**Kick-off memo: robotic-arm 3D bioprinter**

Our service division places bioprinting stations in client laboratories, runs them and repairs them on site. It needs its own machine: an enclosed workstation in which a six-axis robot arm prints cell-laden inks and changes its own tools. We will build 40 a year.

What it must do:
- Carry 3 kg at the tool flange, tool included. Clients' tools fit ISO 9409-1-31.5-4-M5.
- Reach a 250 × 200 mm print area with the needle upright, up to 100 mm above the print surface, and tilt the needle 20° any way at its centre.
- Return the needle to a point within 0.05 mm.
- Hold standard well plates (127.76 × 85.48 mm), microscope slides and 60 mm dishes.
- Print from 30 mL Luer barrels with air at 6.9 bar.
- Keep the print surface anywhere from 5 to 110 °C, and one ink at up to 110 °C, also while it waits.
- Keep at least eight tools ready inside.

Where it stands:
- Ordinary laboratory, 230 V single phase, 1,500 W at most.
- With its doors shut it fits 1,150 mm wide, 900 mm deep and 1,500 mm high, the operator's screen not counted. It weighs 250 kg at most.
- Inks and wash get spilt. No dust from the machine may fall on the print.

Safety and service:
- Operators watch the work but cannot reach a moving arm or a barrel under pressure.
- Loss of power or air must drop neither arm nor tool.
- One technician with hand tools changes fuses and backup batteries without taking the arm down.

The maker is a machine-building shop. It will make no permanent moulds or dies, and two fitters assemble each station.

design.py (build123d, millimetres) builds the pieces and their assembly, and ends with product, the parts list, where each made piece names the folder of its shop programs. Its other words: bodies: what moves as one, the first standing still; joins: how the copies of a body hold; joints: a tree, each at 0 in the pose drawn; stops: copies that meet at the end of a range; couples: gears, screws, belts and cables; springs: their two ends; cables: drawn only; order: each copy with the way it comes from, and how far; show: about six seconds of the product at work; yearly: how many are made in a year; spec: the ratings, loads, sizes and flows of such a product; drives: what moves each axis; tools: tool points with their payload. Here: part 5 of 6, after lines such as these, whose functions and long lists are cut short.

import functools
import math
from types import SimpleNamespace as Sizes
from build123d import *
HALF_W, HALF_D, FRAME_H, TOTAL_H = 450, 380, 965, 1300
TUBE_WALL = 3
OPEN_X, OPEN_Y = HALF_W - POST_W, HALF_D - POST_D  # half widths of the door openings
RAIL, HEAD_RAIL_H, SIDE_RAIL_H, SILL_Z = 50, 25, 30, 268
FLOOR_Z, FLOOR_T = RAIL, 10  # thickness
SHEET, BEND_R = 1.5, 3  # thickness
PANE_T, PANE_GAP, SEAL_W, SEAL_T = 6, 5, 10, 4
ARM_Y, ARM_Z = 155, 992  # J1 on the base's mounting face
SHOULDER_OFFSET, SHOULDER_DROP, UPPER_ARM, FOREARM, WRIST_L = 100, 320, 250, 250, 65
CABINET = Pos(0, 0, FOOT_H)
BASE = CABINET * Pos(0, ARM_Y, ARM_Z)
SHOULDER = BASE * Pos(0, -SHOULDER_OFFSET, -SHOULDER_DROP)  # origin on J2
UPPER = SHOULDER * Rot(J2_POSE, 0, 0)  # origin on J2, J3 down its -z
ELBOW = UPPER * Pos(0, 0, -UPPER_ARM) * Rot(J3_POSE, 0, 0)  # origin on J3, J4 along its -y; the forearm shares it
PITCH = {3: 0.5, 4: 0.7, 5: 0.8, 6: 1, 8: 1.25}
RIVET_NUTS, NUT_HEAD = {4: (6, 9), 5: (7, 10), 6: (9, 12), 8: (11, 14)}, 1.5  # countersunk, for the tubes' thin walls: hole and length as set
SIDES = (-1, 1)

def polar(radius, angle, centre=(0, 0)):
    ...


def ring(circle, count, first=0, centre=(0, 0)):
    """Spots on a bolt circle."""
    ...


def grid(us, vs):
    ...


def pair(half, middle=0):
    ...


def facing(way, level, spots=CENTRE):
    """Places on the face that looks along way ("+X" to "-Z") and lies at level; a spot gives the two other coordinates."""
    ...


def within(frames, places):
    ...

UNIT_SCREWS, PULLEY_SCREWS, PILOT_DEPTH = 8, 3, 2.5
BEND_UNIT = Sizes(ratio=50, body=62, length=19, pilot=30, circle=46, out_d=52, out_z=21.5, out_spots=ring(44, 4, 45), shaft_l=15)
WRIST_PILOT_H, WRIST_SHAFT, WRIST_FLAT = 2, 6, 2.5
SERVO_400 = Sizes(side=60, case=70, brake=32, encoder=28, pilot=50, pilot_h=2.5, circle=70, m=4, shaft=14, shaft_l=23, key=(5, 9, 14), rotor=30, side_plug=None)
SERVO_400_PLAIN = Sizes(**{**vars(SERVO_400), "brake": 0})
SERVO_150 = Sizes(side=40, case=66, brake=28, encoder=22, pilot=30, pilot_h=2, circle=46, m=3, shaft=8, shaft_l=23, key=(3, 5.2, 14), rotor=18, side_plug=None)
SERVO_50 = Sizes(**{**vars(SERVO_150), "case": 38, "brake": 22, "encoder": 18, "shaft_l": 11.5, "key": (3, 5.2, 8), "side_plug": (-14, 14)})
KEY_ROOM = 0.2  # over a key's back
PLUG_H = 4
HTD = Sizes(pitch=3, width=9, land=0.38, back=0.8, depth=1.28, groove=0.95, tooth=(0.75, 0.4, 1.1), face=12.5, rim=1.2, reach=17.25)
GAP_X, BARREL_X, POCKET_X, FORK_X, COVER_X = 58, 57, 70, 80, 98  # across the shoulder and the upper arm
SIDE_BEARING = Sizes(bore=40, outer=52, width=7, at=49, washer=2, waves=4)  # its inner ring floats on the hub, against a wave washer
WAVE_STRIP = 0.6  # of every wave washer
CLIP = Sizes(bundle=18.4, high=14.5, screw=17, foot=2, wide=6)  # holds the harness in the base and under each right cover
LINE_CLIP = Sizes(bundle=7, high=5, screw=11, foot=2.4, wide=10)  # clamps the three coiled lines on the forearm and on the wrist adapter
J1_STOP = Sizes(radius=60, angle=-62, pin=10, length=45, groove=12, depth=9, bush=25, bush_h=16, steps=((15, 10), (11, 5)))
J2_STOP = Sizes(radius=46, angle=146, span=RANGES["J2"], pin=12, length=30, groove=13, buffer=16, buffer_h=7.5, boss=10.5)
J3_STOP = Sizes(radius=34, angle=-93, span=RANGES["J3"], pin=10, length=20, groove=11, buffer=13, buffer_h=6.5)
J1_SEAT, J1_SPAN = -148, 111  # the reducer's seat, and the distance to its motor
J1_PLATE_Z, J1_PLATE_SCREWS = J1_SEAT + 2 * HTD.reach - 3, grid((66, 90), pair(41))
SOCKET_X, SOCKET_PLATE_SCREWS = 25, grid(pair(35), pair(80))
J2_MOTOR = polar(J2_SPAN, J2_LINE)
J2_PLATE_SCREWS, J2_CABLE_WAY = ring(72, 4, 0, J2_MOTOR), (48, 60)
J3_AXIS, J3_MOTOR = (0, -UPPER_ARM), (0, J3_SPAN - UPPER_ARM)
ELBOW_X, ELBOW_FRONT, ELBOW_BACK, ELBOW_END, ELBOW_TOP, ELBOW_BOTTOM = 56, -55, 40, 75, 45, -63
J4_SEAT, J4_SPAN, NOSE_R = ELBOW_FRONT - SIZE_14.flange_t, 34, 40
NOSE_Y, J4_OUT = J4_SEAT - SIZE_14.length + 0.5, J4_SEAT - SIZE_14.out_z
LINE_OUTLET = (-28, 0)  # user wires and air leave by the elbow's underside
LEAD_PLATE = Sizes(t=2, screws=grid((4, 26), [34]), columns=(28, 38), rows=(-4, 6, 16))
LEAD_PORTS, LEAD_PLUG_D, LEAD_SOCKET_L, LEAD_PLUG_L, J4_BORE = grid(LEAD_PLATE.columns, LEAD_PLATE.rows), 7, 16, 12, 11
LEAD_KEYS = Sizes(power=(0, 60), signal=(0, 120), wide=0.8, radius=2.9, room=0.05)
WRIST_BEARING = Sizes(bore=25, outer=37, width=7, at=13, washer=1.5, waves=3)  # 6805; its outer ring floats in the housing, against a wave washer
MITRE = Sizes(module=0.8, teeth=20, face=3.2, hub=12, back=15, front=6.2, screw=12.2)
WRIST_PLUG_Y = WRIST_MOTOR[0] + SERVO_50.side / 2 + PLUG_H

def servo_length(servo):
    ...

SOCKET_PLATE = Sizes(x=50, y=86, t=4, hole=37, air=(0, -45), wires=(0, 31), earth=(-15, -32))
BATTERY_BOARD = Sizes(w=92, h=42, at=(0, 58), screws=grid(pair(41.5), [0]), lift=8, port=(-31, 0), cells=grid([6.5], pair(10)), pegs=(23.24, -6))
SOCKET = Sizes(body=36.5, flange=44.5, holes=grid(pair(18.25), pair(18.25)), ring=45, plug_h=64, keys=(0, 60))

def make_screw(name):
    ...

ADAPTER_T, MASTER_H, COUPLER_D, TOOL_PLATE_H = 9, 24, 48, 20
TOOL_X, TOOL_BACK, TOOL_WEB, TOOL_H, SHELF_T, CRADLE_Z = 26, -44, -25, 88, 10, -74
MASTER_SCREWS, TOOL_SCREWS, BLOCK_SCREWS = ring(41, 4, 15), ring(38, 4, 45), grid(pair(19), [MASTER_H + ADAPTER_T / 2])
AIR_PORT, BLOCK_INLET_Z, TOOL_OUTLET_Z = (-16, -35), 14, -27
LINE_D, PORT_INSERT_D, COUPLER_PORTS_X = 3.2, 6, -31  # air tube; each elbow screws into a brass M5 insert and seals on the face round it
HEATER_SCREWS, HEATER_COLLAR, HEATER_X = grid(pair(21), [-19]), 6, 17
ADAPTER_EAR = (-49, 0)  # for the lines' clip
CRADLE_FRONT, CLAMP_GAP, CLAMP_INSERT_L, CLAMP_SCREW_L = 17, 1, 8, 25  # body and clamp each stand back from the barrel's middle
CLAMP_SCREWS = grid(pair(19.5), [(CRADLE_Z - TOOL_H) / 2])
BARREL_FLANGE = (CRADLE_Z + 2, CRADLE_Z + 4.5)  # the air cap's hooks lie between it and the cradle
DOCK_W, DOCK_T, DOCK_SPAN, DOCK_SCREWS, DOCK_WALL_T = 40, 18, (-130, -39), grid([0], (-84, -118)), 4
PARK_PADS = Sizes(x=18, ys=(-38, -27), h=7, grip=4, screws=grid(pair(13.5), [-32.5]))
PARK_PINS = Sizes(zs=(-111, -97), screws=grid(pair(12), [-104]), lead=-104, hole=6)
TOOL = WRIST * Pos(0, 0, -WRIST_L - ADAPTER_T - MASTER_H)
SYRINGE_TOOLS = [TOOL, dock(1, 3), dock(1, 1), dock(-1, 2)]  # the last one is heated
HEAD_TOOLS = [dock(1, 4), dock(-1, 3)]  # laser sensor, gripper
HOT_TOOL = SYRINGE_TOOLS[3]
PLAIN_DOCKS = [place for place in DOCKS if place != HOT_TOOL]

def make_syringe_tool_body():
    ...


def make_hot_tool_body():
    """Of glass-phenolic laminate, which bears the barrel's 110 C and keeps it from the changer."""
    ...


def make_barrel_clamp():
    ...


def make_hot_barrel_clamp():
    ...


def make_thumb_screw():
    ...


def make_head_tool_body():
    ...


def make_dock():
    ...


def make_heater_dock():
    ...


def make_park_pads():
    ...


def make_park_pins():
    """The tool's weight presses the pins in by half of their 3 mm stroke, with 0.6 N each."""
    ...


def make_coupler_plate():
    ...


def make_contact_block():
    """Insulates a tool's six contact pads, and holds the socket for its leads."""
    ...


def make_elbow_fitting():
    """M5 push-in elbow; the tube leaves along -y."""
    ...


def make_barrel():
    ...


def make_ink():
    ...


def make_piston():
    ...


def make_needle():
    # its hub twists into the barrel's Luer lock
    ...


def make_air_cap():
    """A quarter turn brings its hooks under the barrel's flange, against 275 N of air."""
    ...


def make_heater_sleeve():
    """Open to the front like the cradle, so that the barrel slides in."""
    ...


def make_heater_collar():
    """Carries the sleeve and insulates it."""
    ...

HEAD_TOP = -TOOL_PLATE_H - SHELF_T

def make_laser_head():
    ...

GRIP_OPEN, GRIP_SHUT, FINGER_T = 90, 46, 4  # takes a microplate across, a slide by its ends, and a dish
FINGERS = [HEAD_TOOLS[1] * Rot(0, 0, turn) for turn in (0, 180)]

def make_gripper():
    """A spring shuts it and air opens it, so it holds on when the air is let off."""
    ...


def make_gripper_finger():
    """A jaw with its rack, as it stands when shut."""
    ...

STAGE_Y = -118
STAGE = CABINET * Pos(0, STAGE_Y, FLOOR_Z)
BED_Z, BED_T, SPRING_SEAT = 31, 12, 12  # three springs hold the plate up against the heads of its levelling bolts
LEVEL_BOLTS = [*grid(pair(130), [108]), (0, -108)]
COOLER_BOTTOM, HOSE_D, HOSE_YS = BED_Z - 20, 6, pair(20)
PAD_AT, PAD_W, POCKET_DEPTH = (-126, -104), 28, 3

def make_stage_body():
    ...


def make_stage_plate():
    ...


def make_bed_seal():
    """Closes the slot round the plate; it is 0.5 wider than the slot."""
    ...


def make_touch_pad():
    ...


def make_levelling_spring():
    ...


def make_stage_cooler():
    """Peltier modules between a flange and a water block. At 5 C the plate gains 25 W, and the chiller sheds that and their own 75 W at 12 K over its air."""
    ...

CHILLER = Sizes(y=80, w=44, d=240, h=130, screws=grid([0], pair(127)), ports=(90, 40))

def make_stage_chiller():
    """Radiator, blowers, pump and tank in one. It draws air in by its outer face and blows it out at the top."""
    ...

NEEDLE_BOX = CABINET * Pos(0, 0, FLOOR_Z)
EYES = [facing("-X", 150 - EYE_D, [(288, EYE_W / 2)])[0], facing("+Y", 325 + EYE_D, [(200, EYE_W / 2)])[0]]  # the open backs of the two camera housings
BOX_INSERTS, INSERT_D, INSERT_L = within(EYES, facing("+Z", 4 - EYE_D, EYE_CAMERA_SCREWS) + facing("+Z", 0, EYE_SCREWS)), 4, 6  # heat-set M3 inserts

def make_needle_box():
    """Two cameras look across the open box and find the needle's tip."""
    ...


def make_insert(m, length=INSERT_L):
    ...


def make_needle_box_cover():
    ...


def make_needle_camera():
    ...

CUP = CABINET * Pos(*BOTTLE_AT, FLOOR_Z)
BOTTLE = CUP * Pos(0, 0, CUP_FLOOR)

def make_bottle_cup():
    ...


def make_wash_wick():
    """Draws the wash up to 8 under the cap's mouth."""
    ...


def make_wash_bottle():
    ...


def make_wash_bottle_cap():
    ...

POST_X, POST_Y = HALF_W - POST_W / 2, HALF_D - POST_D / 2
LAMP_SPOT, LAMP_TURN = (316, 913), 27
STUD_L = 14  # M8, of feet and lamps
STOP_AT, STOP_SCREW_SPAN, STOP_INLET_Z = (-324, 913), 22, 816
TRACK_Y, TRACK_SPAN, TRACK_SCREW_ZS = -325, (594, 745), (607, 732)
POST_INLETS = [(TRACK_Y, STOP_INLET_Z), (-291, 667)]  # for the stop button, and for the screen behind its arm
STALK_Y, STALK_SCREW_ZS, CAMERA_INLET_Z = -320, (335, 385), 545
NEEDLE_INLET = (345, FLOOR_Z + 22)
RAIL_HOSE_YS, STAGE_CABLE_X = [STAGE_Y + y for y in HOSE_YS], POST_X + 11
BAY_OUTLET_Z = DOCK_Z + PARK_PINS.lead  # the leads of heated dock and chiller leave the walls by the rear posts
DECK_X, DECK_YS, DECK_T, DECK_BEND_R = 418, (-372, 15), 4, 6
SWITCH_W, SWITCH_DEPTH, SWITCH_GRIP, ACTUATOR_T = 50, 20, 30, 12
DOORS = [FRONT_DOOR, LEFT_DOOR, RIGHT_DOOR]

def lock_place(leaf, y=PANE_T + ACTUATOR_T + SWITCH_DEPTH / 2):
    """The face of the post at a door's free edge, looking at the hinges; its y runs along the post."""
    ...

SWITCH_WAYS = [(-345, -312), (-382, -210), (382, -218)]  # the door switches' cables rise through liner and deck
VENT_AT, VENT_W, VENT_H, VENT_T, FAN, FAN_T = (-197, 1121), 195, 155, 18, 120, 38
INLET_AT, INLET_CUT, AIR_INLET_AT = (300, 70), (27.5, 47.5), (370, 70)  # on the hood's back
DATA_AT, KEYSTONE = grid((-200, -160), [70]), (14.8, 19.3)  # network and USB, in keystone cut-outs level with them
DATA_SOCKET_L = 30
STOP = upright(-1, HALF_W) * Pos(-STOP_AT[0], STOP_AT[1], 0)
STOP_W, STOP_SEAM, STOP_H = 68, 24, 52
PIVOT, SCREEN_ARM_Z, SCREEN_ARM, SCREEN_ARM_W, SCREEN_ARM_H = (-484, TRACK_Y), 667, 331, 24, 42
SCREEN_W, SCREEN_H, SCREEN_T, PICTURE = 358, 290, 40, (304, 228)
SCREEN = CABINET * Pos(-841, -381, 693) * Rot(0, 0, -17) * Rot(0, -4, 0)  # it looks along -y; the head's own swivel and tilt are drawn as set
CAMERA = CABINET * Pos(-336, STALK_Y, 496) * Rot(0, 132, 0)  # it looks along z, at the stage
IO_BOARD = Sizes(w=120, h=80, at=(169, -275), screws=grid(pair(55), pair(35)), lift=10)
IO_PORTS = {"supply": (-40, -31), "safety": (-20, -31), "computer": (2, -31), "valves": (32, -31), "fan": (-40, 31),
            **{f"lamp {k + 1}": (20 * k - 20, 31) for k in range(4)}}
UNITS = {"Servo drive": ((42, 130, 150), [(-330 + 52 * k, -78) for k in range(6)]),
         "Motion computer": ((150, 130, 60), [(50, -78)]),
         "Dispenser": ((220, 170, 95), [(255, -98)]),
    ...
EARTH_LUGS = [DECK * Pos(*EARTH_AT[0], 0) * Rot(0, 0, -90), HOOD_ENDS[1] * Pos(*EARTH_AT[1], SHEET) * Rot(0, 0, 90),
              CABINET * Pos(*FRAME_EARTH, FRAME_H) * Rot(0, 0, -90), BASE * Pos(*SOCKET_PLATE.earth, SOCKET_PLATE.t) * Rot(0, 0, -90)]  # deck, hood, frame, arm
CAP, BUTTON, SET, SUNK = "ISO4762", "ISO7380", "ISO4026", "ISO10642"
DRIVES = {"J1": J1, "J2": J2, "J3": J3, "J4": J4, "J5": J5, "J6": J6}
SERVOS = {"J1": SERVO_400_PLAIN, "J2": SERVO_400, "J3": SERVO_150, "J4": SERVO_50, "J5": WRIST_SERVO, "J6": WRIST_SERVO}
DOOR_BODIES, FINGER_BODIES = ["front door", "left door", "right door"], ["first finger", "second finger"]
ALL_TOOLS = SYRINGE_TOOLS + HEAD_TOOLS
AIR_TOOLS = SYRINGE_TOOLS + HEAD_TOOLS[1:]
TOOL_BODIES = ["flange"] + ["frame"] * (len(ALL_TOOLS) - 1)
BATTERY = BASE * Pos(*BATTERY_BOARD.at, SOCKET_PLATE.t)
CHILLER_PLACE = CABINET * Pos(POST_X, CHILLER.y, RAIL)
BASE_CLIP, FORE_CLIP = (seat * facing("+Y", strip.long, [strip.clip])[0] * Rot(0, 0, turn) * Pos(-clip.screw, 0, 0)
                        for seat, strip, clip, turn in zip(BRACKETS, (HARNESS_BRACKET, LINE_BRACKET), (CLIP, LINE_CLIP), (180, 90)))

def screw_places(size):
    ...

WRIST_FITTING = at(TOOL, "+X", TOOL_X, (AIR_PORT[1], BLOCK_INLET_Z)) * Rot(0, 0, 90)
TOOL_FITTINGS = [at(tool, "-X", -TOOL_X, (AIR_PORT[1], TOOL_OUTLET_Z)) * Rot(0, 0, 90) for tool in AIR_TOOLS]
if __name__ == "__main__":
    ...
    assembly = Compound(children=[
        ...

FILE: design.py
        *[place * make_elbow_fitting() for place in [WRIST_FITTING, *TOOL_FITTINGS]],  # Air elbow
        *[place * make_insert(5) for place in [WRIST_FITTING, *TOOL_FITTINGS]],  # Port insert
        *[place * make_syringe_tool_body() for place in SYRINGE_TOOLS[:3]],  # Syringe tool body
        HOT_TOOL * make_hot_tool_body(),  # Hot tool body
        *[place * make_barrel_clamp() for place in SYRINGE_TOOLS[:3]],  # Barrel clamp
        HOT_TOOL * make_hot_barrel_clamp(),  # Hot barrel clamp
        *[place * make_insert(4, CLAMP_INSERT_L) for place in within(SYRINGE_TOOLS, facing("+Y", -CLAMP_GAP, CLAMP_SCREWS))],  # Clamp insert
        *[place * make_thumb_screw() for place in within(SYRINGE_TOOLS, facing("+Y", CRADLE_FRONT, CLAMP_SCREWS))],  # Thumb screw
        *[place * make_head_tool_body() for place in HEAD_TOOLS],  # Head tool body
        *[place * make_coupler_plate() for place in ALL_TOOLS],  # Coupler plate
        *[place * make_contact_block() for place in ALL_TOOLS],  # Contact block
        *[place * make_barrel() for place in SYRINGE_TOOLS[:3]],  # Barrel
        HOT_TOOL * make_barrel(),  # Hot barrel
        *[place * make_piston() for place in SYRINGE_TOOLS[:3]],  # Piston
        HOT_TOOL * make_piston(),  # Hot piston
        *[place * make_needle() for place in SYRINGE_TOOLS[:3]],  # Needle
        HOT_TOOL * make_needle(),  # Hot needle
        *[place * make_air_cap() for place in SYRINGE_TOOLS[:3]],  # Air cap
        HOT_TOOL * make_air_cap(),  # Hot air cap
        SYRINGE_TOOLS[0] * make_ink(),  # Red ink
        SYRINGE_TOOLS[1] * make_ink(),  # Green ink
        SYRINGE_TOOLS[2] * make_ink(),  # Yellow ink
        HOT_TOOL * make_ink(),  # Warm ink
        HOT_TOOL * make_heater_sleeve(),  # Heater sleeve
        HOT_TOOL * make_heater_collar(),  # Heater collar
        HEAD_TOOLS[0] * make_laser_head(),  # Laser sensor
        HEAD_TOOLS[1] * make_gripper(),  # Gripper
        FINGERS[0] * make_gripper_finger(),  # Gripper first finger
        FINGERS[1] * make_gripper_finger(),  # Gripper second finger
        *[place * make_dock() for place in PLAIN_DOCKS],  # Dock
        HOT_TOOL * make_heater_dock(),  # Heater dock
        HOT_TOOL * make_park_pins(),  # Park pins
        HOT_TOOL * make_park_pads(),  # Park pads
        STAGE * make_stage_body(),  # Stage body
        STAGE * make_stage_plate(),  # Stage plate
        STAGE * make_stage_cooler(),  # Stage cooler
        STAGE * make_bed_seal(),  # Bed seal
        CHILLER_PLACE * make_stage_chiller(),  # Stage chiller
        STAGE * Pos(*PAD_AT, BED_Z + BED_T - POCKET_DEPTH) * make_touch_pad(),  # Touch pad
        *[STAGE * Pos(*spot, SPRING_SEAT) * make_levelling_spring() for spot in LEVEL_BOLTS],  # Levelling spring
        NEEDLE_BOX * make_needle_box(),  # Needle box
        *[NEEDLE_BOX * eye * make_needle_camera() for eye in EYES],  # Needle camera
        *[NEEDLE_BOX * eye * make_needle_box_cover() for eye in EYES],  # Needle box cover
        *[place * make_insert(3) for place in within(NEEDLE_BOX, BOX_INSERTS)],  # Insert
        BOTTLE * make_wash_bottle(),  # Wash bottle
        BOTTLE * make_wash_bottle_cap(),  # Wash bottle cap
        BOTTLE * make_wash_wick(),  # Wash wick
        CUP * make_bottle_cup(),  # Bottle cup
        *[place * make_screw("ISO10642 M5x20") for place in screw_places("ISO10642 M5x20")],  # Countersunk screw M5x20
        *[place * make_screw("ISO4026 M3x3") for place in screw_places("ISO4026 M3x3")],  # Set screw M3x3
        *[place * make_screw("ISO4026 M3x6") for place in screw_places("ISO4026 M3x6")],  # Set screw M3x6
        *[place * make_screw("ISO4762 M3x8") for place in screw_places("ISO4762 M3x8")],  # Cap screw M3x8
        *[place * make_screw("ISO4762 M3x10") for place in screw_places("ISO4762 M3x10")],  # Cap screw M3x10
        *[place * make_screw("ISO4762 M3x12") for place in screw_places("ISO4762 M3x12")],  # Cap screw M3x12
        *[place * make_screw("ISO4762 M3x16") for place in screw_places("ISO4762 M3x16")],  # Cap screw M3x16
        *[place * make_screw("ISO4762 M3x20") for place in screw_places("ISO4762 M3x20")],  # Cap screw M3x20
        *[place * make_screw("ISO4762 M3x25") for place in screw_places("ISO4762 M3x25")],  # Cap screw M3x25
        *[place * make_screw("ISO4762 M3x30") for place in screw_places("ISO4762 M3x30")],  # Cap screw M3x30
        *[place * make_screw("ISO4762 M4x8") for place in screw_places("ISO4762 M4x8")],  # Cap screw M4x8
        *[place * make_screw("ISO4762 M4x10") for place in screw_places("ISO4762 M4x10")],  # Cap screw M4x10
        *[place * make_screw("ISO4762 M4x12") for place in screw_places("ISO4762 M4x12")],  # Cap screw M4x12
        *[place * make_screw("ISO4762 M4x16") for place in screw_places("ISO4762 M4x16")],  # Cap screw M4x16
        *[place * make_screw("ISO4762 M4x20") for place in screw_places("ISO4762 M4x20")],  # Cap screw M4x20
        *[place * make_screw("ISO4762 M4x30") for place in screw_places("ISO4762 M4x30")],  # Cap screw M4x30
        *[place * make_screw("ISO4762 M4x40") for place in screw_places("ISO4762 M4x40")],  # Cap screw M4x40
        *[place * make_screw("ISO4762 M4x50") for place in screw_places("ISO4762 M4x50")],  # Cap screw M4x50
        *[place * make_screw("ISO4762 M5x10") for place in screw_places("ISO4762 M5x10")],  # Cap screw M5x10
        *[place * make_screw("ISO4762 M5x20") for place in screw_places("ISO4762 M5x20")],  # Cap screw M5x20
        *[place * make_screw("ISO4762 M5x30") for place in screw_places("ISO4762 M5x30")],  # Cap screw M5x30
        *[place * make_screw("ISO4762 M5x35") for place in screw_places("ISO4762 M5x35")],  # Cap screw M5x35
        *[place * make_screw("ISO4762 M6x6") for place in screw_places("ISO4762 M6x6")],  # Cap screw M6x6
        *[place * make_screw("ISO4762 M6x16") for place in screw_places("ISO4762 M6x16")],  # Cap screw M6x16
        *[place * make_screw("ISO4762 M6x20") for place in screw_places("ISO4762 M6x20")],  # Cap screw M6x20
        *[place * make_screw("ISO4762 M8x35") for place in screw_places("ISO4762 M8x35")],  # Cap screw M8x35
        *[place * make_screw("ISO7380 M3x6") for place in screw_places("ISO7380 M3x6")],  # Button screw M3x6
        *[place * make_screw("ISO7380 M3x8") for place in screw_places("ISO7380 M3x8")],  # Button screw M3x8
        *[place * make_screw("ISO7380 M4x6") for place in screw_places("ISO7380 M4x6")],  # Button screw M4x6
        *[place * make_screw("ISO7380 M4x8") for place in screw_places("ISO7380 M4x8")],  # Button screw M4x8
        *[place * make_screw("ISO7380 M4x10") for place in screw_places("ISO7380 M4x10")],  # Button screw M4x10
        *[place * make_screw("ISO7380 M4x12") for place in screw_places("ISO7380 M4x12")],  # Button screw M4x12
        *[place * make_screw("ISO7380 M4x14") for place in screw_places("ISO7380 M4x14")],  # Button screw M4x14
        *[place * make_screw("ISO7380 M4x16") for place in screw_places("ISO7380 M4x16")],  # Button screw M4x16
        *[place * make_screw("ISO7380 M5x8") for place in screw_places("ISO7380 M5x8")],  # Button screw M5x8
        *[place * make_screw("ISO7380 M5x14") for place in screw_places("ISO7380 M5x14")],  # Button screw M5x14
        *[place * make_screw("ISO7380 M5x16") for place in screw_places("ISO7380 M5x16")],  # Button screw M5x16
        *[place * make_screw("ISO7380 M6x14") for place in screw_places("ISO7380 M6x14")],  # Button screw M6x14
    ])


# ================================================================ cables and air lines
# Supply rails
#   230 V, 6.5 A: inlet with switch and 10 A fuse > terminal strip (mains and earth only) > power supply, and > contactor 1 > contactor 2 > the six servo drives.
#   Earth: inlet > terminal strip > lugs on the deck, the hood, the frame and the arm's base; each motor's cable has its own earth core.
#   24 V, 20 A: power supply > 2.5 mm2 > fuse block. Temperature controller 6.8 A: 10 A fuse, 1.5 mm2. On 0.5 mm2 with 4 A fuses: computer with its screen 2.7 A,
#     drives' logic and brakes 2.6 A; with 2 A fuses: dispenser 0.8 A (through the safety relay), safety relay with locks, contactors and dump valve 1.4 A,
#     network switch, IO board 1 A, chiller 0.5 A. With a 1.25 A fuse, for the tool cable's 0.14 mm2 and the 2 A spring pins: barrel controller 1 A,
#     which also passes the laser sensor's supply. Nothing else feeds the tool cable or the heated dock.
#   3.4 V: battery board > the six encoders, through the signal socket.
#   Air, 6.9 bar: bulkhead union > filter regulator > dump valve > dispenser and valve block > two tubes through the arm > wrist block (syringe or gripper)
#     and the tool changer's release.
#   Coolant: chiller > hose > stage cooler > hose > chiller, all of it in the cabinet's foot.
# Loads
#   Motors J1 to J6 (2.8, 2.8, 1.4, 0.6, 0.6 and 0.6 A rated, three times that at peak) and brakes J2 to J6: drives 1 to 6 (9 A peak) > power plug (34 of 37 contacts)
#     > one cable each: three phases and earth of 0.5 mm2 (J1, J2), 0.34 (J3) or 0.2 (J4 to J6) and a brake pair of 0.14. That is 5.6 A/mm2 at most, rated.
#   Encoders J1 to J6: their drives < signal plug (42 of 57 contacts) < one screened cable each. The drives take their set points from the computer.
#     The leads of J4 to J6 are plugged once more in the elbow, so that the forearm and the J4 belt come off with their pins in place.
#     There a power plug has six contacts, and a signal plug, keyed otherwise, seven: supply, data and battery pairs, and the screen.
#   Stop button, three door switches and three door locks: two channels into the safety relay. It has the drives brake hard for 0.3 s, then cuts their
#     safe-torque-off inputs and drops both contactors; the brakes close, and J1's drive shorts its motor's windings. At once it drops the dump valve
#     and the dispenser's supply: barrel and release line are vented, and springs keep the tool locked and the gripper shut. The locks let go 1 s after
#     the drives are off, and only when the dump valve's pressure switch reads no pressure. Without power their springs keep them shut.
#     The IO board reads the relay, and the computer resets it from the screen.
#   Lamps, fan and valves: outputs of the IO board. Stage cooler: temperature controller, which reads the chiller's flow switch.
#   Barrel heater and its sensor: barrel controller, zone 1 > signal plug > tool cable > the changer's contacts; or, while the tool is parked, zone 2 > the dock's
#     spring pins. The computer hands over from one zone to the other. Laser sensor: through the tool cable, to the computer.
#   Stage camera, computer and the network socket on the hood's back: network switch.
# Needle cameras: computer.
# Once the cables are laid, the gaps round them in the cabinet's grommets are stopped with sealing putty.
# Inside the arm the cores are fine-stranded, in thin 600 V ETFE, and lie loose and greased in braided sleeves, so that they slide as a joint twists them.
MOTOR_CABLES = {"J1": 5, "J2": 5, "J3": 4.2, "J4": 3.8, "J5": 3.8, "J6": 3.8}
TRUNK_R, TAIL_R = 20, 10
BLACK, ORANGE, GREEN, BLUE, GREY, EARTH = "black rubber", "#d9701a plastic", "#2f8a46 plastic", "#3a6fd0 plastic", "grey plastic", "#9bc42c plastic"
YELLOW = "#e6c414 plastic"  # safe torque off


def xyz(vector):
    return [round(v, 4) + 0.0 for v in vector]


def stops(body, frame, *points, radius=None):
    return [(body, (frame * Pos(*point)).position, radius) for point in points]


def rounded_way(d, corners):
    """The points and directions of a cable that is led round corners (body, point, radius)."""
    legs = [(b[1] - a[1]).normalized() for a, b in zip(corners, corners[1:])]
    through = [(*corners[0][:2], legs[0])]
    for (body, point, radius), before, after in zip(corners[1:], legs, legs[1:]):
        cut = (radius or 3.2 * d) * math.tan(math.radians(before.get_angle(after)) / 2)
        through += [(body, point - before * cut, before), (body, point + after * cut, after)] if cut > 0.2 else [(body, point, after)]
    return through + [(*corners[-1][:2], legs[-1])]


def cable(d, finish, corners, further=()):
    return {"d": d, "finish": finish, "through": [[body, xyz(point), xyz(heading)] for body, point, heading in [*rounded_way(d, corners), *further]]}


def lane(trunk, offset, d=LINE_D):
    """A way beside a trunk; offset lies across its first leg."""
    offset, legs = Vector(*offset), [(b[1] - a[1]).normalized() for a, b in zip(trunk, trunk[1:])]
    corners = [(trunk[0][0], trunk[0][1] + offset, None)]
    for (body, point, radius), before, after in zip(trunk[1:], legs, legs[1:]):
        shift = offset.dot(after) / (1 + before.dot(after))
        corners.append((body, point + offset - before * shift, max(radius or TRUNK_R - offset.dot(after), 3.1 * d)))
        offset -= (before + after) * shift
    return corners + [(trunk[-1][0], trunk[-1][1] + offset, None)]


# The harness crosses J1 to J4 on their axes, where it only twists; no motor lies beyond J5. The tool's lines are coiled outside.
# It is clamped on both sides of each twist: by clips in base, shoulder and upper arm, and by the lead plate and a bush at each end of J4.
# Its bends between them give the 2 mm that its outer cores need at a range's end.
LANE_X, OVER_MOTOR, CROSSING_Z, PLUG_TAIL = POCKET_X + CLIP.high, 101.5, -83, ELBOW_BACK + LEAD_PLATE.t + LEAD_PLUG_L
LOOP_Y = PLUG_TAIL + 12.5
TO_SHOULDER = (stops("frame", BASE_CLIP, (0, -14, CLIP.high), (0, 10, CLIP.high)) + stops("frame", BASE, (0, 0, -108))
               + stops("shoulder", SHOULDER, (0, SHOULDER_OFFSET, OVER_MOTOR), (0, J2_CABLE_WAY[0], OVER_MOTOR), (0, *J2_CABLE_WAY)))
TO_UPPER_ARM = TO_SHOULDER + stops("shoulder", SHOULDER, (LANE_X, *J2_CABLE_WAY), (LANE_X, 0, 0)) + stops("upper arm", UPPER, (-5, 0, 0), (-5, 0, CROSSING_Z))
TO_ELBOW = TO_UPPER_ARM + stops("upper arm", UPPER, (LANE_X, 0, CROSSING_Z), (LANE_X, *J3_AXIS))
IN_HUB = TO_ELBOW + stops("upper arm", UPPER, (ELBOW_X, *J3_AXIS))
J2_TAIL, J3_TAIL = servo_length(SERVO_400) - POCKET_X, servo_length(SERVO_150) - POCKET_X
OUTER_LANES, INNER_LANES = ring(12.9, 9, 180), ring(5, 4, 45)
BRANCHES = {"J2": (TO_SHOULDER + stops("shoulder", SHOULDER, (LANE_X, *J2_CABLE_WAY), (LANE_X, *J2_MOTOR), (J2_TAIL, *J2_MOTOR), radius=TAIL_R),
                   OUTER_LANES[0:2]),
            "J3": (TO_UPPER_ARM + stops("upper arm", UPPER, (LANE_X - 10, 0, CROSSING_Z), (LANE_X - 10, 0, J3_MOTOR[1] - 10), (J3_TAIL, 0, J3_MOTOR[1] - 10),
                                        radius=TAIL_R), OUTER_LANES[2:4]),
            "J4": (IN_HUB, OUTER_LANES[4:6]), "J5": (IN_HUB, INNER_LANES[:2]), "J6": (IN_HUB, INNER_LANES[2:])}
LEAD_ROWS = dict(zip(("J4", "J5", "J6"), LEAD_PLATE.rows))


def from_socket(side, offset):
    x, y = side * SOCKET_X + offset[0], offset[1]
    return stops("frame", BASE, (x, y, SOCKET_PLATE.t - 14), (x, y, -24))


def motor_lead(joint, side, offset, x):
    """From a plug in the elbow to its motor."""
    start, (u, v) = stops("elbow", ELBOW, (x, PLUG_TAIL, LEAD_ROWS[joint]), (x, LOOP_Y, LEAD_ROWS[joint])), offset
    if joint == "J4":
        z = -J4_SPAN - 2.2 * side
        return start + stops("elbow", ELBOW, (39, LOOP_Y, z), (39, -3, z), (SERVO_50.side / 2 + PLUG_H, -3, z))
    above = math.copysign(1, v)
    return (start + stops("elbow", ELBOW, (u, LOOP_Y, v), (u, ELBOW_BACK - 4, v))
            + stops("forearm", ELBOW, (u, J4_OUT, v), (u, -99.5, v), (u - 3.5 * above, WRIST_PLUG_Y, 10 * above)))


def motor_cables(joint):
    (trunk, lanes), lines = BRANCHES[joint], []
    for side, finish, offset, d, x in zip(SIDES, (ORANGE, GREEN), lanes, (MOTOR_CABLES[joint], LINE_D), LEAD_PLATE.columns):
        corners = from_socket(side, offset) + lane(trunk, offset, d)
        if joint in LEAD_ROWS:
            z = LEAD_ROWS[joint]
            corners += stops("elbow", ELBOW, (x, 0, z / 4), (x, 19, z), (x, ELBOW_BACK - LEAD_SOCKET_L, z))
            lines.append(cable(d, finish, motor_lead(joint, side, offset, x)))
        lines.append(cable(d, finish, corners))
    return lines


def j1_cable(side, finish, d):
    tail, y = J1_PLATE_Z + 3 + servo_length(SERVO_400_PLAIN) - PLUG_H / 2 + 1, -13
    return cable(d, finish, stops("frame", BASE, (side * SOCKET_X, y, SOCKET_PLATE.t - 14), (side * SOCKET_X, y, 5 * side - 36), (50, y, 5 * side - 36),
                                  (72, -side * 5, tail), (J1_SPAN - 10, -side * 5, tail)))


def coil(k, body, start, end, pitch, sense):
    """One of three lines that are coiled side by side; they come in and leave on the side of the arm."""
    axis, shift = end - start, sense * (1 - k) * COIL_PITCH / 3
    plane, count = Plane(start, x_dir=(1, 0, 0), z_dir=axis), 4 * round(axis.length / pitch)
    return [(body, plane.from_local_coords((*polar(COIL_R, sense * 90 * n), shift + axis.length * n / count)),
             (plane.from_local_coords((*polar(COIL_R, sense * 90 * (n + 1)), 4 * axis.length / count / math.tau)) - start).normalized())
            for n in range(count + 1)]


def over_deck(start, end, height):
    """From one upward socket to another."""
    return [start, (*start[:2], height), (*end[:2], height), end]


def socket(name, k=0, copy=0, across=0):
    """A socket on top of a unit."""
    (_, _, h), spots = UNITS[name]
    return spots[copy][0] + across, spots[copy][1] + 7 * k, FRAME_H + DECK_T + h


def port(name):
    return IO_BOARD.at[0] + IO_PORTS[name][0], IO_BOARD.at[1] + IO_PORTS[name][1], FRAME_H + DECK_T + IO_BOARD.lift + 1.6


def fixed(d, finish, *points):
    return cable(d, finish, stops("frame", CABINET, *points))


def link(d, finish, start, end, rise=0):
    return fixed(d, finish, *over_deck(start, end, max(start[2], end[2]) + 3.2 * d + 6 + rise))


def rise_to(x, y, end, height):
    return [(x, y, height), (*end[:2], height), end]


def earth_wire(lug, end, height):
    start, corner = (tuple((CABINET.inverse() * lug * Pos(u, 0, 3)).position) for u in (16, 45))
    lying = corner[2] - start[2] < 1
    return fixed(3, EARTH, start, *[corner] * lying, *rise_to(*corner[:2], end, height))


def tool_line(k, source, onward=()):
    """Tool cable and air tubes: through the arm to the elbow's grommet, then coiled to the clip on the forearm, and again to the clip on the adapter."""
    (u, v), (x, _) = BUNCH[k], LINE_OUTLET
    inside = source + lane(IN_HUB, OUTER_LANES[6 + k])
    inside += stops("elbow", ELBOW, (38 + u, v, 0), (38 + u, v, 27 + u), (x - u, v, 27 + u), (x - u, v, ELBOW_BOTTOM - 22), (x - 8 - u, -25, ELBOW_BOTTOM - 22 + v),
                    radius=TAIL_R)
    rising, upper, falling = (coil(k, *each) for each in COILS)
    clamped = rounded_way(LINE_D, stops("forearm", FORE_CLIP, *[(u, along, LINE_CLIP.high + v) for along in pair(LINE_CLIP.wide / 2)]))
    end = lane(FROM_EAR, (0, -u, -v))[::-1] + stops("flange", TOOL, (COUPLER_PORTS_X - 2 * bool(onward), EAR_Y - u, EAR_Z - v), *onward)
    return cable(LINE_D, BLACK, inside, rising[:-1] + upper + clamped + falling + rounded_way(LINE_D, end))


# The forearm's clip stands over 400 above the stage, and halves the lines' free length: neither loop can hang down to the print.
BUNCH, COIL_R, COIL_PITCH, EAR_Y, EAR_Z = ring(3.7, 3, -30), 10.5, 10.5, ADAPTER_EAR[1] + LINE_CLIP.screw, MASTER_H - LINE_CLIP.high
COIL_TOPS = [(FORE_CLIP * Pos(0, along, LINE_CLIP.high + COIL_R)).position for along in pair(21)]
COIL_FEET = [(CABINET * Pos(*spot)).position for spot in ((-52, 46, 358), (-77, 56, 422), (-75, 50, 425), (-75, -57, 360))]
COILS = [("elbow", *COIL_FEET[:2], 24, -1), ("elbow", COIL_FEET[2], COIL_TOPS[0], COIL_PITCH, -1), ("forearm", COIL_TOPS[1], COIL_FEET[3], COIL_PITCH, 1)]
FROM_EAR = stops("flange", TOOL, (ADAPTER_EAR[0] + LINE_CLIP.wide / 2, EAR_Y, EAR_Z), (-67, EAR_Y, EAR_Z), (-66, 35, -45), (-65, 44, -45), radius=TAIL_R)
POST_LANE, TERMINALS, FUSES = OPEN_X + 11, "Terminal strip", "Fuse block"
AIR_WAY = [(x, ARM_Y + SOCKET_PLATE.air[1]) for x in pair(1.8)]
ARM_PLUG_TOP, GLAND = ARM_Z + SOCKET_PLATE.t + SOCKET.plug_h, (CABINET.inverse() * STOP * Pos(0, -STOP_W / 2 - 24, 13)).position
MAINS, AIR = ((x, HALF_D - depth, FRAME_H + z) for (x, z), depth in ((INLET_AT, 32), (AIR_INLET_AT, 20)))
CAMERA_BACK, SCREEN_BACK = ((CABINET.inverse() * place).position for place in (CAMERA * Pos(0, 0, -24), SCREEN * Pos(90, SCREEN_T, -28)))
SCREEN_LOOP_Z = SCREEN_ARM_Z - 80
SWITCH_BACK = PANE_T + ACTUATOR_T + SWITCH_DEPTH
SWITCH_OUTLETS = [(SWITCH_WAYS[0][0], SWITCH_BACK - HALF_D), *[(side * (HALF_W - SWITCH_BACK), y) for side, (_, y) in zip(SIDES, SWITCH_WAYS[1:])]]


def lock_cable(k, lane_y):
    """From a door lock up its post to the safety relay."""
    start, corner = (tuple((lock_place(DOORS[k]) * Pos(0, 0, -depth)).position) for depth in (2 * TUBE_WALL, 22))
    x = math.copysign(POST_LANE, start[0])
    return fixed(4, GREY, start, corner, (*corner[:2], start[2] + 100), (x, lane_y, start[2] + 250),
                 *rise_to(x, lane_y, socket("Safety relay", 5, 0, 5 * k - 5), 1165 + 5 * k))


def from_stage(d, finish, y, *onward):
    """From the stage's cooler under the floor into the side rail."""
    return cable(d, finish, stops("bed", STAGE, (0, y - STAGE_Y, COOLER_BOTTOM - 7 * (d == HOSE_D))) + stops("frame", CABINET, (0, y, RAIL / 2), *onward))


def up_rear_post(x, y, z, end, height):
    lane_x = math.copysign(POST_LANE, x)
    return [(x, y, z), (x, y, 280), (lane_x, y, 400), *rise_to(lane_x, y, end, height)]


CABLES = [
    # in the arm
    j1_cable(-1, ORANGE, MOTOR_CABLES["J1"]), j1_cable(1, GREEN, LINE_D), *[line for joint in BRANCHES for line in motor_cables(joint)],

    *[cable(1.5, GREY, stops("frame", BASE, (SOCKET_X + u - 10, 12, SOCKET_PLATE.t - 14), (SOCKET_X + u - 10, 12, u - 20),
                             *[(u, SOCKET_PLATE.wires[1], z) for z in (u - 20, SOCKET_PLATE.t + 36 + u)])
            + stops("frame", BATTERY * Pos(*BATTERY_BOARD.port, 0), (u, 0, 36 + u), (u, 0, BATTERY_BOARD.lift + 1.6))) for u in pair(1.25)],
    tool_line(0, from_socket(1, OUTER_LANES[6])),
    tool_line(1, stops("frame", CABINET, socket("Valve block", 3), (*socket("Valve block", 3)[:2], 1090), (*AIR_WAY[0], 1090), (*AIR_WAY[0], ARM_Z - 35))),
    tool_line(2, stops("frame", CABINET, socket("Dispenser", 9), (*socket("Dispenser", 9)[:2], 1097), (*AIR_WAY[1], 1097), (*AIR_WAY[1], ARM_Z - 35)),
              [(COUPLER_PORTS_X - 2, 34, EAR_Z), (TOOL_X + 11, 34, BLOCK_INLET_Z), (TOOL_X + 11, AIR_PORT[1] + 15, BLOCK_INLET_Z)]),
    *[cable(LINE_D, "black plastic", stops(body, tool, (-TOOL_X - 11, AIR_PORT[1] + 15, TOOL_OUTLET_Z), (-TOOL_X - 11, 0, TOOL_OUTLET_Z), (-TOOL_X - 11, 0, z),
                                           (x, 0, z)))
      for tool, body, (x, z) in zip(AIR_TOOLS, TOOL_BODIES, [(-16, BARREL_FLANGE[1] + 12)] * len(SYRINGE_TOOLS) + [(-24, HEAD_TOP - 25)])],
    *[cable(2, BLACK, stops("frame", tool, (-x, y, z), (-39, y, z), (-39, y, -6), (COUPLER_PORTS_X, y, -6)))
      for tool, x, z in ((HOT_TOOL, HEATER_X, -104), (HEAD_TOOLS[0], TOOL_X, -45)) for y in pair(1.1, 10)],
    cable(2.5, BLACK, stops("frame", HOT_TOOL, *[(x, sum(PARK_PADS.ys) / 2, -TOOL_H - PARK_PADS.h / 2) for x in (-PARK_PADS.x, -33)], (-33, -8, -108),
                            (-HEATER_X, -8, -108))),
    # drives
    *[link(d, finish, socket("Servo drive", 6 + side, k), (*polar(6, 60 * k, (side * SOCKET_X, ARM_Y)), ARM_PLUG_TOP), 5 * k + 12 * (side + 1))
      for k, power in enumerate(MOTOR_CABLES.values()) for side, finish, d in zip(SIDES, (ORANGE, GREEN), (power, LINE_D))],
    *[link(d, finish, socket("Servo drive", row, k, 8), socket("Servo drive", row, k + 1, -8))
      for d, finish, row in ((5, BLACK, -7), (3, BLUE, -5), (3, GREY, -3), (3, YELLOW, -1)) for k in range(5)],
    link(3, YELLOW, socket("Safety relay", 1), socket("Servo drive", -1, 5, 8), 8),
    link(5, BLACK, socket("Contactor", 3, 0), socket("Servo drive", -7, 0, -8), 12), link(3.5, BLUE, socket(FUSES, 6), socket("Servo drive", -5, 5, 8)),
    link(3, GREY, socket("Motion computer", -3), socket("Servo drive", -3, 5, 8)),
    # mains, 24 V and signals
    fixed(7, BLACK, MAINS, (MAINS[0], 300, MAINS[2]), *rise_to(MAINS[0], 300, socket(TERMINALS, 1, 0, 8), 1205)),
    link(5, BLACK, socket(TERMINALS, -4), socket("Power supply", -7), 10), link(7, BLUE, socket("Power supply", -6, 0, 20), socket(FUSES, -6)),
    link(5, BLACK, socket(TERMINALS, -1, 0, -8), socket("Contactor", 2, 1), 42), link(5, BLACK, socket("Contactor", 0, 1), socket("Contactor", 0, 0)),
    *[link(2.5, GREY, socket("Safety relay", k - 3), socket("Contactor", k - 3, k)) for k in range(2)],
    *[link(d, BLUE, socket(FUSES, row, 0, across), end, rise) for d, row, across, end, rise in (
        (3.5, -4, -8, socket("Safety relay", -4), 0), (5.5, -3, -8, socket("Temperature controller", -3), 10), (3.5, -2, -8, socket("Network switch", -2), 0),
        (3.5, 5, -8, socket("Motion computer", -7), 0), (3.5, -1, -8, socket("Safety relay", -6, 0, -5), 6), (3.5, -4, 8, port("supply"), 12),
        (3.5, 1, 8, socket("Barrel controller", -3), 0))],
    link(3.5, BLUE, socket("Safety relay", -6, 0, 5), socket("Dispenser", -9), 14),
    link(4.5, GREY, socket("Safety relay", -1), socket("Dump valve", -2), 25),  # six cores: both coils and the pressure switch
    *[link(3, GREY, socket("Motion computer", row, 0, across), end, rise) for row, across, end, rise in (
        (-6, -30, socket("Network switch", 5), 8), (-5, -50, socket("Temperature controller", 4), 8), (-7, -60, socket("Safety relay", 6), 4),
        (0, 50, socket("Dispenser", 0), 0), (-6, 50, port("computer"), 0), (6, 0, (SOCKET_X, ARM_Y + 1.5, ARM_PLUG_TOP), 0),
        (-7, 35, socket("Barrel controller", 4), 0))],
    *[fixed(5, GREY, (x, HALF_D - DATA_SOCKET_L, FRAME_H + z), (x, 300, FRAME_H + z), *rise_to(x, 300, end, height))
      for (x, z), end, height in zip(DATA_AT, (socket("Network switch", 2), socket("Motion computer", 7, 0, -40)), (1248, 1184))],
    link(3, GREY, socket("Barrel controller", 2), (SOCKET_X, ARM_Y - 1.5, ARM_PLUG_TOP), 65), link(2.5, GREY, socket("Safety relay", 0), port("safety"), 20),
    link(3, GREY, socket("Valve block", 0), port("valves")),
    *[earth_wire(lug, socket(TERMINALS, row, 0, across), height)
      for lug, row, across, height in zip(EARTH_LUGS, (3, 4, 3, 4), (-10, 10, 10, -10), (1025, 1180, 1173, 1166))],
    fixed(2.5, BLACK, (SHEET + FAN_T - HALF_W, VENT_AT[0] - 40, VENT_AT[1] + 50), (-380, VENT_AT[0] - 40, VENT_AT[1] + 50),
          (*port("fan")[:2], VENT_AT[1] + 50), port("fan")),
    # air
    fixed(6, BLUE, AIR, (AIR[0], 300, AIR[2]), (388, -180, 1063), (362, -200, 1063), (362, -238, 1063)), fixed(6, BLUE, (339.5, -268, 1060), (330, -268, 1060)),
    fixed(6, BLUE, (300, -255, 1055), (275, -255, 1055), (275, -255, 1029)), link(4, BLUE, socket("Dump valve", 2), socket("Dispenser", -6, 0, 50), 12),
    # in the posts
    *[fixed(3, BLACK, *[(sx * (OPEN_X + x), sy * LAMP_SPOT[0], LAMP_SPOT[1] + z) for x, z in ((STUD_L, 0), (25, 0), (25, 18), (STUD_L, 40))],
            *rise_to(sx * (OPEN_X + STUD_L), sy * LAMP_SPOT[0], port(f"lamp {k + 1}"), 1215 + 5 * k))
      for k, (sx, sy) in enumerate(grid(SIDES, SIDES))],
    fixed(4, BLACK, tuple(GLAND), (GLAND.X, TRACK_Y, STOP_INLET_Z), (-430, TRACK_Y, STOP_INLET_Z), (-POST_LANE, -345, 900),
          *rise_to(-POST_LANE, -345, socket("Safety relay", -5), 1135)),
    *[fixed(2.5, GREY, (*start, 918 + u), (x + u, y, 918 + u), *rise_to(x + u, y, socket("Safety relay", 2 + k, 0, u), 1140 + 6 * k + u))
      for k, (start, (x, y)) in enumerate(zip(SWITCH_OUTLETS, SWITCH_WAYS)) for u in pair(1.4)],
    fixed(4, BLACK, tuple(CAMERA_BACK), (-390, STALK_Y, CAMERA_INLET_Z), (-418, STALK_Y, CAMERA_INLET_Z), (-POST_LANE, -298, 700),
          *rise_to(-POST_LANE, -298, socket("Network switch", -5), 1160)),
    # the slack for the screen's swing hangs behind the screen, clear of the left door's sweep
    cable(5, BLACK, stops("screen", CABINET, tuple(SCREEN_BACK), (SCREEN_BACK.X + 8, TRACK_Y - 25, SCREEN_BACK.Z), (SCREEN_BACK.X + 20, TRACK_Y - 22, SCREEN_LOOP_Z),
                          (SCREEN_BACK.X + 55, TRACK_Y + 16, SCREEN_LOOP_Z),
                          (SCREEN_BACK.X + 85, TRACK_Y + 16, SCREEN_ARM_Z), (PIVOT[0] - 110, TRACK_Y + 16, SCREEN_ARM_Z))
          + stops("frame", CABINET, (PIVOT[0] - 20, *POST_INLETS[1]), (-428, *POST_INLETS[1]),
                  (-POST_LANE, -356, 760), *rise_to(-POST_LANE, -356, socket("Motion computer", -4, 0, 20), 1190))),
    *[lock_cable(k, lane_y) for k, lane_y in enumerate((-366, -284, -284))],
    from_stage(5.5, BLACK, STAGE_Y, (STAGE_CABLE_X, STAGE_Y, RAIL / 2), *up_rear_post(STAGE_CABLE_X, 303, RAIL / 2, socket("Temperature controller", 0), 1240)),
    *[from_stage(HOSE_D, BLUE, y, (POST_X, y, RAIL / 2), (POST_X, y, RAIL + z), (POST_X, CHILLER.y - CHILLER.d / 2, RAIL + z))
      for y, z in zip(RAIL_HOSE_YS, CHILLER.ports)],
    *[fixed(d, finish, (x, CHILLER.y + CHILLER.d / 2, BAY_OUTLET_Z), *up_rear_post(x, y, BAY_OUTLET_Z, end, height))
      for d, finish, x, y, end, height in ((3.5, BLUE, POST_X + 1.7, 357, socket(FUSES, 4, 0, 8), 1200),
                                           (3, GREY, POST_X - 1.7, 331, socket("Temperature controller", 3, 0, 10), 1193))],
    cable(4, GREY, stops("frame", HOT_TOOL, (0, TOOL_BACK, PARK_PINS.lead))  # four cores
          + stops("frame", CABINET, (-POST_X, 0, BAY_OUTLET_Z), *up_rear_post(-POST_X, 303, BAY_OUTLET_Z, socket("Barrel controller", 0), 1236))),
    *[fixed(3, BLACK, *start, (300, start[-1][1], NEEDLE_INLET[1]), *[(x, NEEDLE_INLET[0] + v, NEEDLE_INLET[1]) for x in (370, POST_LANE + 4)],
            *rise_to(POST_LANE + 4, NEEDLE_INLET[0] + v, socket("Motion computer", 2, 0, 10 * v), 1254 - 2 * v))
      for start, v in (([(135, 288, FLOOR_Z + 34), (135, 288, NEEDLE_INLET[1]), (135, 361, NEEDLE_INLET[1])], 1.7),
                       ([(200, 340, FLOOR_Z + 34), (200, 340, NEEDLE_INLET[1])], -1.7))],
]


# ================================================================ pieces
WHITE, FRAME_WHITE, HOOD_GREY = "#dcdde2 paint", "#e4e1df paint", "#85868c paint"
STEEL, ALUMINIUM, SHEET_ALUMINIUM, CAST = "mild steel S235", "aluminium 6061-T6", "aluminium 5052-H32", "aluminium A356"
ACETAL, LAMINATE = "acetal (POM)", "phenolic laminate"
SCREW_KINDS = {CAP: "Cap screw", BUTTON: "Button screw", SET: "Set screw", SUNK: "Countersunk screw"}


def made(material, finish, *names):
    return {name: {"folder": name.lower().replace(" ", "_"), "material": material, "finish": finish} for name in names}


def bought(title, finish, material, grams, *threads, **more):
    return {"bought": title, "finish": finish, "material": material, "grams": grams, **({"threads": sum(threads, [])} if threads else {}), **more}


def thread(places, m, depth, male=False):
    return [{"male": male, "d": m, "pitch": {**PITCH, 14: 1, 38: 3}[m], "from": xyz(place.position), "to": xyz((place * Pos(0, 0, -depth)).position)}
            for place in places]


def screw_name(size):
    standard, dimensions = size.split()
    return f"{SCREW_KINDS[standard]} {dimensions}"


def drive_pieces(joint, size, reducer_grams, watts, motor_grams):
    drive, servo = DRIVES[joint], SERVOS[joint]
    unit, form = drive.unit, "HTD 3M-9" if drive.form is HTD else "2GT-6"
    if hasattr(unit, "hub"):
        reducer, housing = f"strain wave reducer, hollow sealed high-torque unit, size {size}, {unit.ratio}:1", []
        pulley = []
        output, shaft = thread(facing("+Z", unit.out_z, ring(unit.out_circle, UNIT_SCREWS)), unit.out_m,
                               10), thread(facing("-Z", -unit.flange_t - unit.stub, ring(unit.hub_circle, PULLEY_SCREWS)), 3, 4.7)
    else:
        reducer = f"strain wave reducer, flat sealed unit, size {size}, {unit.ratio}:1"
        housing = thread(facing("-Z", 0, ring(unit.circle, 4, 45)), 3, 7) * (unit is BEND_UNIT)
        output, shaft = thread(facing("+Z", unit.out_z, unit.out_spots), 3, 6), []
        tip = drive.radii[0] - drive.form.land
        pulley = [thread(facing("+X", tip, [(0, -drive.belt_z)]), 3, tip - WRIST_FLAT)]
    motor = (f"AC servo motor 200 V {watts} W, {servo.side} frame, to order with M{servo.m} tapped flange and keyed shaft {servo.shaft} x {servo.shaft_l}, "
             "with absolute encoder" + " and 24 V brake" * bool(servo.brake))
    parts = {"reducer housing": bought(reducer, "steel", "steel", reducer_grams[0], housing),
             "flexspline": bought(reducer, "steel", "steel", reducer_grams[1], output),
             "wave generator": bought(reducer, "steel", "steel", reducer_grams[2], shaft),
             "stator": bought(motor, "black paint", "steel", motor_grams[0], thread(facing("-Z", 0, ring(servo.circle, 4, 45)), servo.m, 8.5)),
             "rotor": bought(motor, "steel", "steel", motor_grams[1]), "encoder": bought(motor, "#b0261e plastic", "PBT", motor_grams[2]),
             **({"brake": bought(motor, "dark grey paint", "steel", motor_grams[3])} if servo.brake else {}),
             "pulley": bought(f"timing pulley {form}, {drive.teeth[0]} teeth, no flanges, finish bored", "aluminium", "aluminium", 28 if drive.form is HTD else 15,
                              *pulley),
             "motor pulley": bought(f"timing pulley {form}, {drive.teeth[1]} teeth, flanged, bore {servo.shaft} with keyway", "aluminium", "aluminium",
                                    round(drive.teeth[1] ** 2 * drive.form.pitch ** 3 / 1300),
                                    thread(facing("+X", drive.radii[1] - drive.form.land, [(0, -drive.form.reach)]), 3,
                                           drive.radii[1] - drive.form.land - servo.key[1] - KEY_ROOM)),
             "belt": bought(f"timing belt {form}, {drive.count} teeth", "black rubber", "rubber CR", round(drive.count * drive.form.pitch ** 2 / 130))}
    return {f"{joint} {part}": entry for part, entry in parts.items()}


UNIT_RATINGS = {"Servo drive": ("AC servo drive 200 V, 2.8 A rated and 9 A peak, with brake output, dynamic brake, safe stop 1, safe torque off, "
                                "and safe limits of position and speed", 850),
                "Motion computer": ("fanless motion computer 24 V 40 W", 1300), "Dispenser": ("air pressure dispenser 24 V 18 W, 0 to 6.9 bar", 1800),
                "Power supply": ("enclosed power supply 230 V to 24 V 20 A, with overload cut-out", 1500),
                "Contactor": ("safety contactor, 3 poles 12 A, coil 24 V 4 W", 480),
                "Safety relay": ("two-channel safety relay 24 V 2 W, with delayed contacts and lock outputs", 190),
                "Temperature controller": ("Peltier temperature controller 24 V, 10 A, with over-temperature cut-out", 220),
                "Barrel controller": ("two-zone heater controller 24 V, 1 A, with over-temperature cut-out", 130),
                "Dump valve": ("two-channel monitored safety air dump valve 24 V 3 W, with soft start and pressure switch", 650),
                "Network switch": ("five-port network switch 24 V with power over Ethernet", 260),
                "Terminal strip": ("terminal strip 230 V, 10 ways, 16 A, with earth terminals", 110),
                "Fuse block": ("fused distribution block 24 V 30 A, ten ways with fuses of 1.25, 2, 4 and 10 A", 160),
                "Valve block": ("block of three solenoid valves 24 V 1 W", 330), "Filter regulator": ("air filter regulator 0.5 to 8 bar, 5 micron", 290)}
MONITOR_ARM, STOP_STATION = "wall-track monitor swing arm, VESA 100, with friction pivots", "emergency stop station, two NC contacts 24 V"
HEATER_NAME = "barrel heater 24 V 20 W, to 110 C, with sensor and thermal fuse"
HINGE_NAME = "glass door hinge, self-holding, 90 degree stop"
COUPLER = "tool changer, spring locked and air released, with two locating pins and six contacts 2 A, 48 mm, 10 kg"
GRIPPER_NAME = f"parallel gripper actuator: air cylinder with rack and pinion, shut by a spring with 30 to 40 N, fingers {GRIP_SHUT} to {GRIP_OPEN} apart"
PARK_NAME = "spring-pin docking connector, four contacts 24 V 2 A, to 150 C"
SCREEN_NAME, LAMP_NAME = "15 inch touch screen 24 V 25 W", "LED spot lamp 24 V 3 W on a swivel stud"

PIECES = {
    **made(STEEL, FRAME_WHITE, "Post front left", "Post front right", "Post rear left", "Post rear right", "Bottom rail", "Side rail", "Sill",
           "Front head rail", "Rear head rail", "Left head rail", "Right head rail", "Bearer", "Cross beam", "Beam end plate", "Rear upright strip", "Rear cross strip"),
    **made("steel DC01", HOOD_GREY, "Hood front", "Hood back", "Hood left", "Hood right", "Hood top", "Hatch"),
    **made(ALUMINIUM, FRAME_WHITE, "Floor", "Arm plate"), **made(SHEET_ALUMINIUM, FRAME_WHITE, "Liner", "Collar", "Dock wall"),
    **made(SHEET_ALUMINIUM, "#8f9199 paint", "Lower cover", "Vented cover"),
    **made(SHEET_ALUMINIUM, "aluminium", "Deck", "Socket plate"), **made("PC", "clear", "Front pane", "Side pane", "Rear pane left", "Rear pane right"),
    **made(CAST, WHITE, "Base", "Shoulder", "Upper arm", "Elbow", "Forearm"), **made(ALUMINIUM, WHITE, "Side plate", "Wrist"),
    **made("PA12", WHITE, "Bay cover", "Elbow cover"),
    **made(ALUMINIUM, "nickel", "Shoulder cover", "Upper arm cover", "Forearm cover", "Wrist housing"),
    **made("steel C45", "nickel", "J1 ring"), **made("steel C45", "blackened steel", "Hub"),
    **made("stainless steel 303", "stainless steel", "Cross shaft", "Tool flange"),
    **made("rubber NBR", "black rubber", "Shoulder gasket", "Upper arm gasket"),
    **made(STEEL, "zinc steel", "J1 motor plate", "J2 motor plate", "J4 motor plate", "Small motor plate", "Lead plate", "Harness bracket"),
    **made(ACETAL, "#f0eee8 plastic", "J1 cable tube", "J4 cable tube", "Wrist block", "Syringe tool body", "Head tool body", "Barrel clamp", "Dock", "Heater dock"),
    **made(LAMINATE, "#cfc6ae plastic", "Hot tool body", "Hot barrel clamp"), **made("copolyester", "clear", "Bottle cup"),
    **made(ALUMINIUM, "aluminium", "Wrist adapter", "Stage body"), **made(ALUMINIUM, "black anodised aluminium", "Stage plate"),
    **made("stainless steel 304", "stainless steel", "Touch pad", "Levelling spring", "Line bracket"),
    **made("PA12", "#f2f2f4 plastic", "Needle box", "Needle box cover"), **made("FR4", "green plastic", "IO board", "Battery board"),
    **drive_pieces("J1", 20, (720, 330, 155), 400, (920, 290, 90)), **drive_pieces("J2", 20, (720, 330, 155), 400, (920, 310, 90, 400)),
    **drive_pieces("J3", 17, (450, 175, 120), 150, (520, 130, 50, 200)), **drive_pieces("J4", 14, (315, 115, 100), 50, (260, 70, 50, 170)),
    **drive_pieces("J5", 14, (240, 110, 55), 50, (260, 70, 50, 170)), **drive_pieces("J6", 11, (190, 70, 50), 50, (260, 70, 50, 170)),
    **{f"Side bearing {part} ring": bought("sealed ball bearing 6808, 40 x 52 x 7", "steel", "steel", grams) for part, grams in (("inner", 11), ("outer", 22))},
    **{f"{where} bearing {part} ring": {"bought": f"BEARING {size}"} for where, size in (("Wrist", 6805), ("Cross", 696), ("Twist", 626))
       for part in ("inner", "outer")},
    **{f"{where} wave washer": bought(f"wave spring washer {size} x {WAVE_STRIP}, {bearing.waves} waves, {free} free, 80 N at {bearing.washer}",
                                      "steel", "spring steel", 1.1, flexible=True)
       for where, size, bearing, free in (("Side", "40.4 x 43.8", SIDE_BEARING, 2.7), ("Wrist", "32 x 36.6", WRIST_BEARING, 2.3))},
    **{name: bought(f"hardened dowel pin ISO 8735, {stop.pin} x {stop.length}, with a thread to draw it", "steel", "hardened steel", grams)
       for name, stop, grams in (("J1 stop pin", J1_STOP, 26), ("Stop pin", J2_STOP, 25), ("J3 stop pin", J3_STOP, 11))},
    "J1 stop buffer": bought("polyurethane spring bush 25 x 10 x 16, 90 Shore A", "black rubber", "rubber PU", 8),
    **{name: bought(f"polyurethane round buffer {stop.buffer} x {stop.buffer_h}, 55 Shore D", "black rubber", "rubber PU", grams)
       for name, stop, grams in (("Stop buffer", J2_STOP, 1.9), ("J3 stop buffer", J3_STOP, 1.1))},
    "Mitre gear": bought("mitre gear, module 0.8, 20 teeth, hardened", "steel", "steel", 7,
                         thread(facing("+X", MITRE.hub / 2, [(0, MITRE.screw)]), 3, MITRE.hub / 2 - WRIST_FLAT)),
    "J1 seal": bought("shaft seal 75 x 90 x 8", "black rubber", "rubber NBR", 22),
    "Access plug": bought("sealing plug 48", "#dcdde2 plastic", "silicone", 6),
    "Blanking plug": bought("barbed blanking plug, hole 22, wall 3", "black rubber", "rubber EPDM", 2),
    "Harness clip": bought("screw-down cable clip for an 18 mm bundle", "white plastic", "PA6", 1.5),
    "Line clip": bought("nylon P-clip 7, 10 wide, M4", "black plastic", "PA6", 0.8),
    "Lead bush": bought("slit strain relief bush, hole 11, for a 9 mm bundle", "black rubber", "rubber EPDM", 0.4),
    **{f"{name} {part}": bought(f"miniature push-pull {part}, 7 mm, keys {keys[1]} degrees apart, {contacts}, with cable clamp", "black plastic", "PBT", 1.5)
       for name, keys, contacts in (("Lead", LEAD_KEYS.power, "six contacts 250 V 2 A"), ("Signal lead", LEAD_KEYS.signal, "seven contacts 50 V 1 A"))
       for part in ("socket", "plug")},
    **{name + " grommet": bought(f"barbed push-in grommet, hole 12, bore 8, wall {wall}", "black rubber", "rubber EPDM", 0.8)
       for name, wall in (("Liner", SHEET), ("Tube", TUBE_WALL), ("Plate", DECK_T), ("Wall", DOCK_WALL_T))},
    "Line grommet": bought("barbed strain relief grommet, hole 12, for a 7 mm bundle, wall 5.5", "black rubber", "rubber EPDM", 0.9),
    **{f"Rivet nut M{m}": bought(f"countersunk rivet nut M{m}, grip 1.5 to 4", "zinc steel", "steel", round(body ** 2 * length / 310, 1),
                                 thread(facing("+Z", m + 0.5 - length), m, m + 0.5))
       for m, (body, length) in RIVET_NUTS.items()},
    "Base dowel": {"bought": "ISO2338 6x16"}, "Side plate dowel": {"bought": "ISO2338 3x8"}, "Flange dowel": {"bought": "ISO2338 5x12"},
    "Block dowel": {"bought": "ISO2338 3x8"},
    **{f"{name} {part}": bought(f"keyed circular plastic {part}, shell size 23, {contacts}", "black plastic", "PA6", grams)
       for name, contacts in (("Arm", "37 contacts 600 V 13 A"), ("Signal", "57 contacts 5 A")) for part, grams in (("socket", 45), ("plug", 70))},
    **{name: bought(f"hexagon spacer M3 x {length}, male and female", "brass", "brass", 2, thread(facing("+Z", 0), 3, 6, male=True),
                    thread(facing("+Z", length), 3, 6))
       for name, length in (("Battery post", BATTERY_BOARD.lift), ("Board post", IO_BOARD.lift))},
    "Coupler master": bought(COUPLER + ", master side", "#2a2a2e paint", "aluminium", 140),
    "Coupler plate": bought(COUPLER + ", tool side", "#2a2a2e paint", "aluminium", 85),
    "Contact block": bought(COUPLER + ", tool side", "black plastic", "PBT", 3),
    "Air port seal": {"bought": "ORING 4x3"},
    "Air elbow": bought("push-in elbow M5, tube 3.2, with sealing washer", "black plastic", "PBT", 4, thread(facing("+Z", 0), 5, 4, male=True)),
    "Barrel": bought("dispensing barrel 30 mL", "clear", "PP", 11), "Piston": bought("barrel piston 30 mL", "white plastic", "LDPE", 2),
    "Hot barrel": bought("stainless dispensing barrel 30 mL, to 200 C", "stainless steel", "stainless steel 316", 95),
    "Hot piston": bought("barrel piston 30 mL, to 200 C", "white plastic", "PTFE", 4),
    "Needle": bought("Luer dispensing needle, 0.2 bore", "#a3242a plastic", "PP", 1),
    "Air cap": bought("barrel air adapter 30 mL with O-ring", "#34407a plastic", "acetal", 12),
    "Hot needle": bought("all-metal Luer dispensing needle, 0.2 bore", "stainless steel", "stainless steel 316", 2),
    "Hot air cap": bought("metal barrel air adapter 30 mL with FKM O-ring, to 200 C", "aluminium", "aluminium", 30),
    "Thumb screw": bought("knurled thumb screw M4 x 25", "stainless steel", "stainless steel 303", 7, thread(facing("+Z", 0), 4, CLAMP_SCREW_L, male=True)),
    **{name + " ink": bought("bio-ink hydrogel, 21 mL", colour + " plastic", "hydrogel", 22, prop=True)
       for name, colour in (("Red", "#d23a34"), ("Green", "#4fae22"), ("Yellow", "#dcc21e"), ("Warm", "#d23a34"))},
    "Heater sleeve": bought(HEATER_NAME, "black paint", "aluminium", 100), "Heater collar": bought(HEATER_NAME, "#b8a582 plastic", "PEEK", 8),
    "Laser sensor": bought("laser distance sensor 24 V 2 W", "black plastic", "PBT", 170, thread(facing("+Z", HEAD_TOP, TOOL_SCREWS), 3, 10)),
    "Gripper": bought(GRIPPER_NAME, "aluminium", "aluminium", 260, thread(facing("+Z", HEAD_TOP, TOOL_SCREWS), 3, 10)),
    **{f"Gripper {body}": bought(GRIPPER_NAME, "aluminium", "aluminium", 30) for body in FINGER_BODIES},
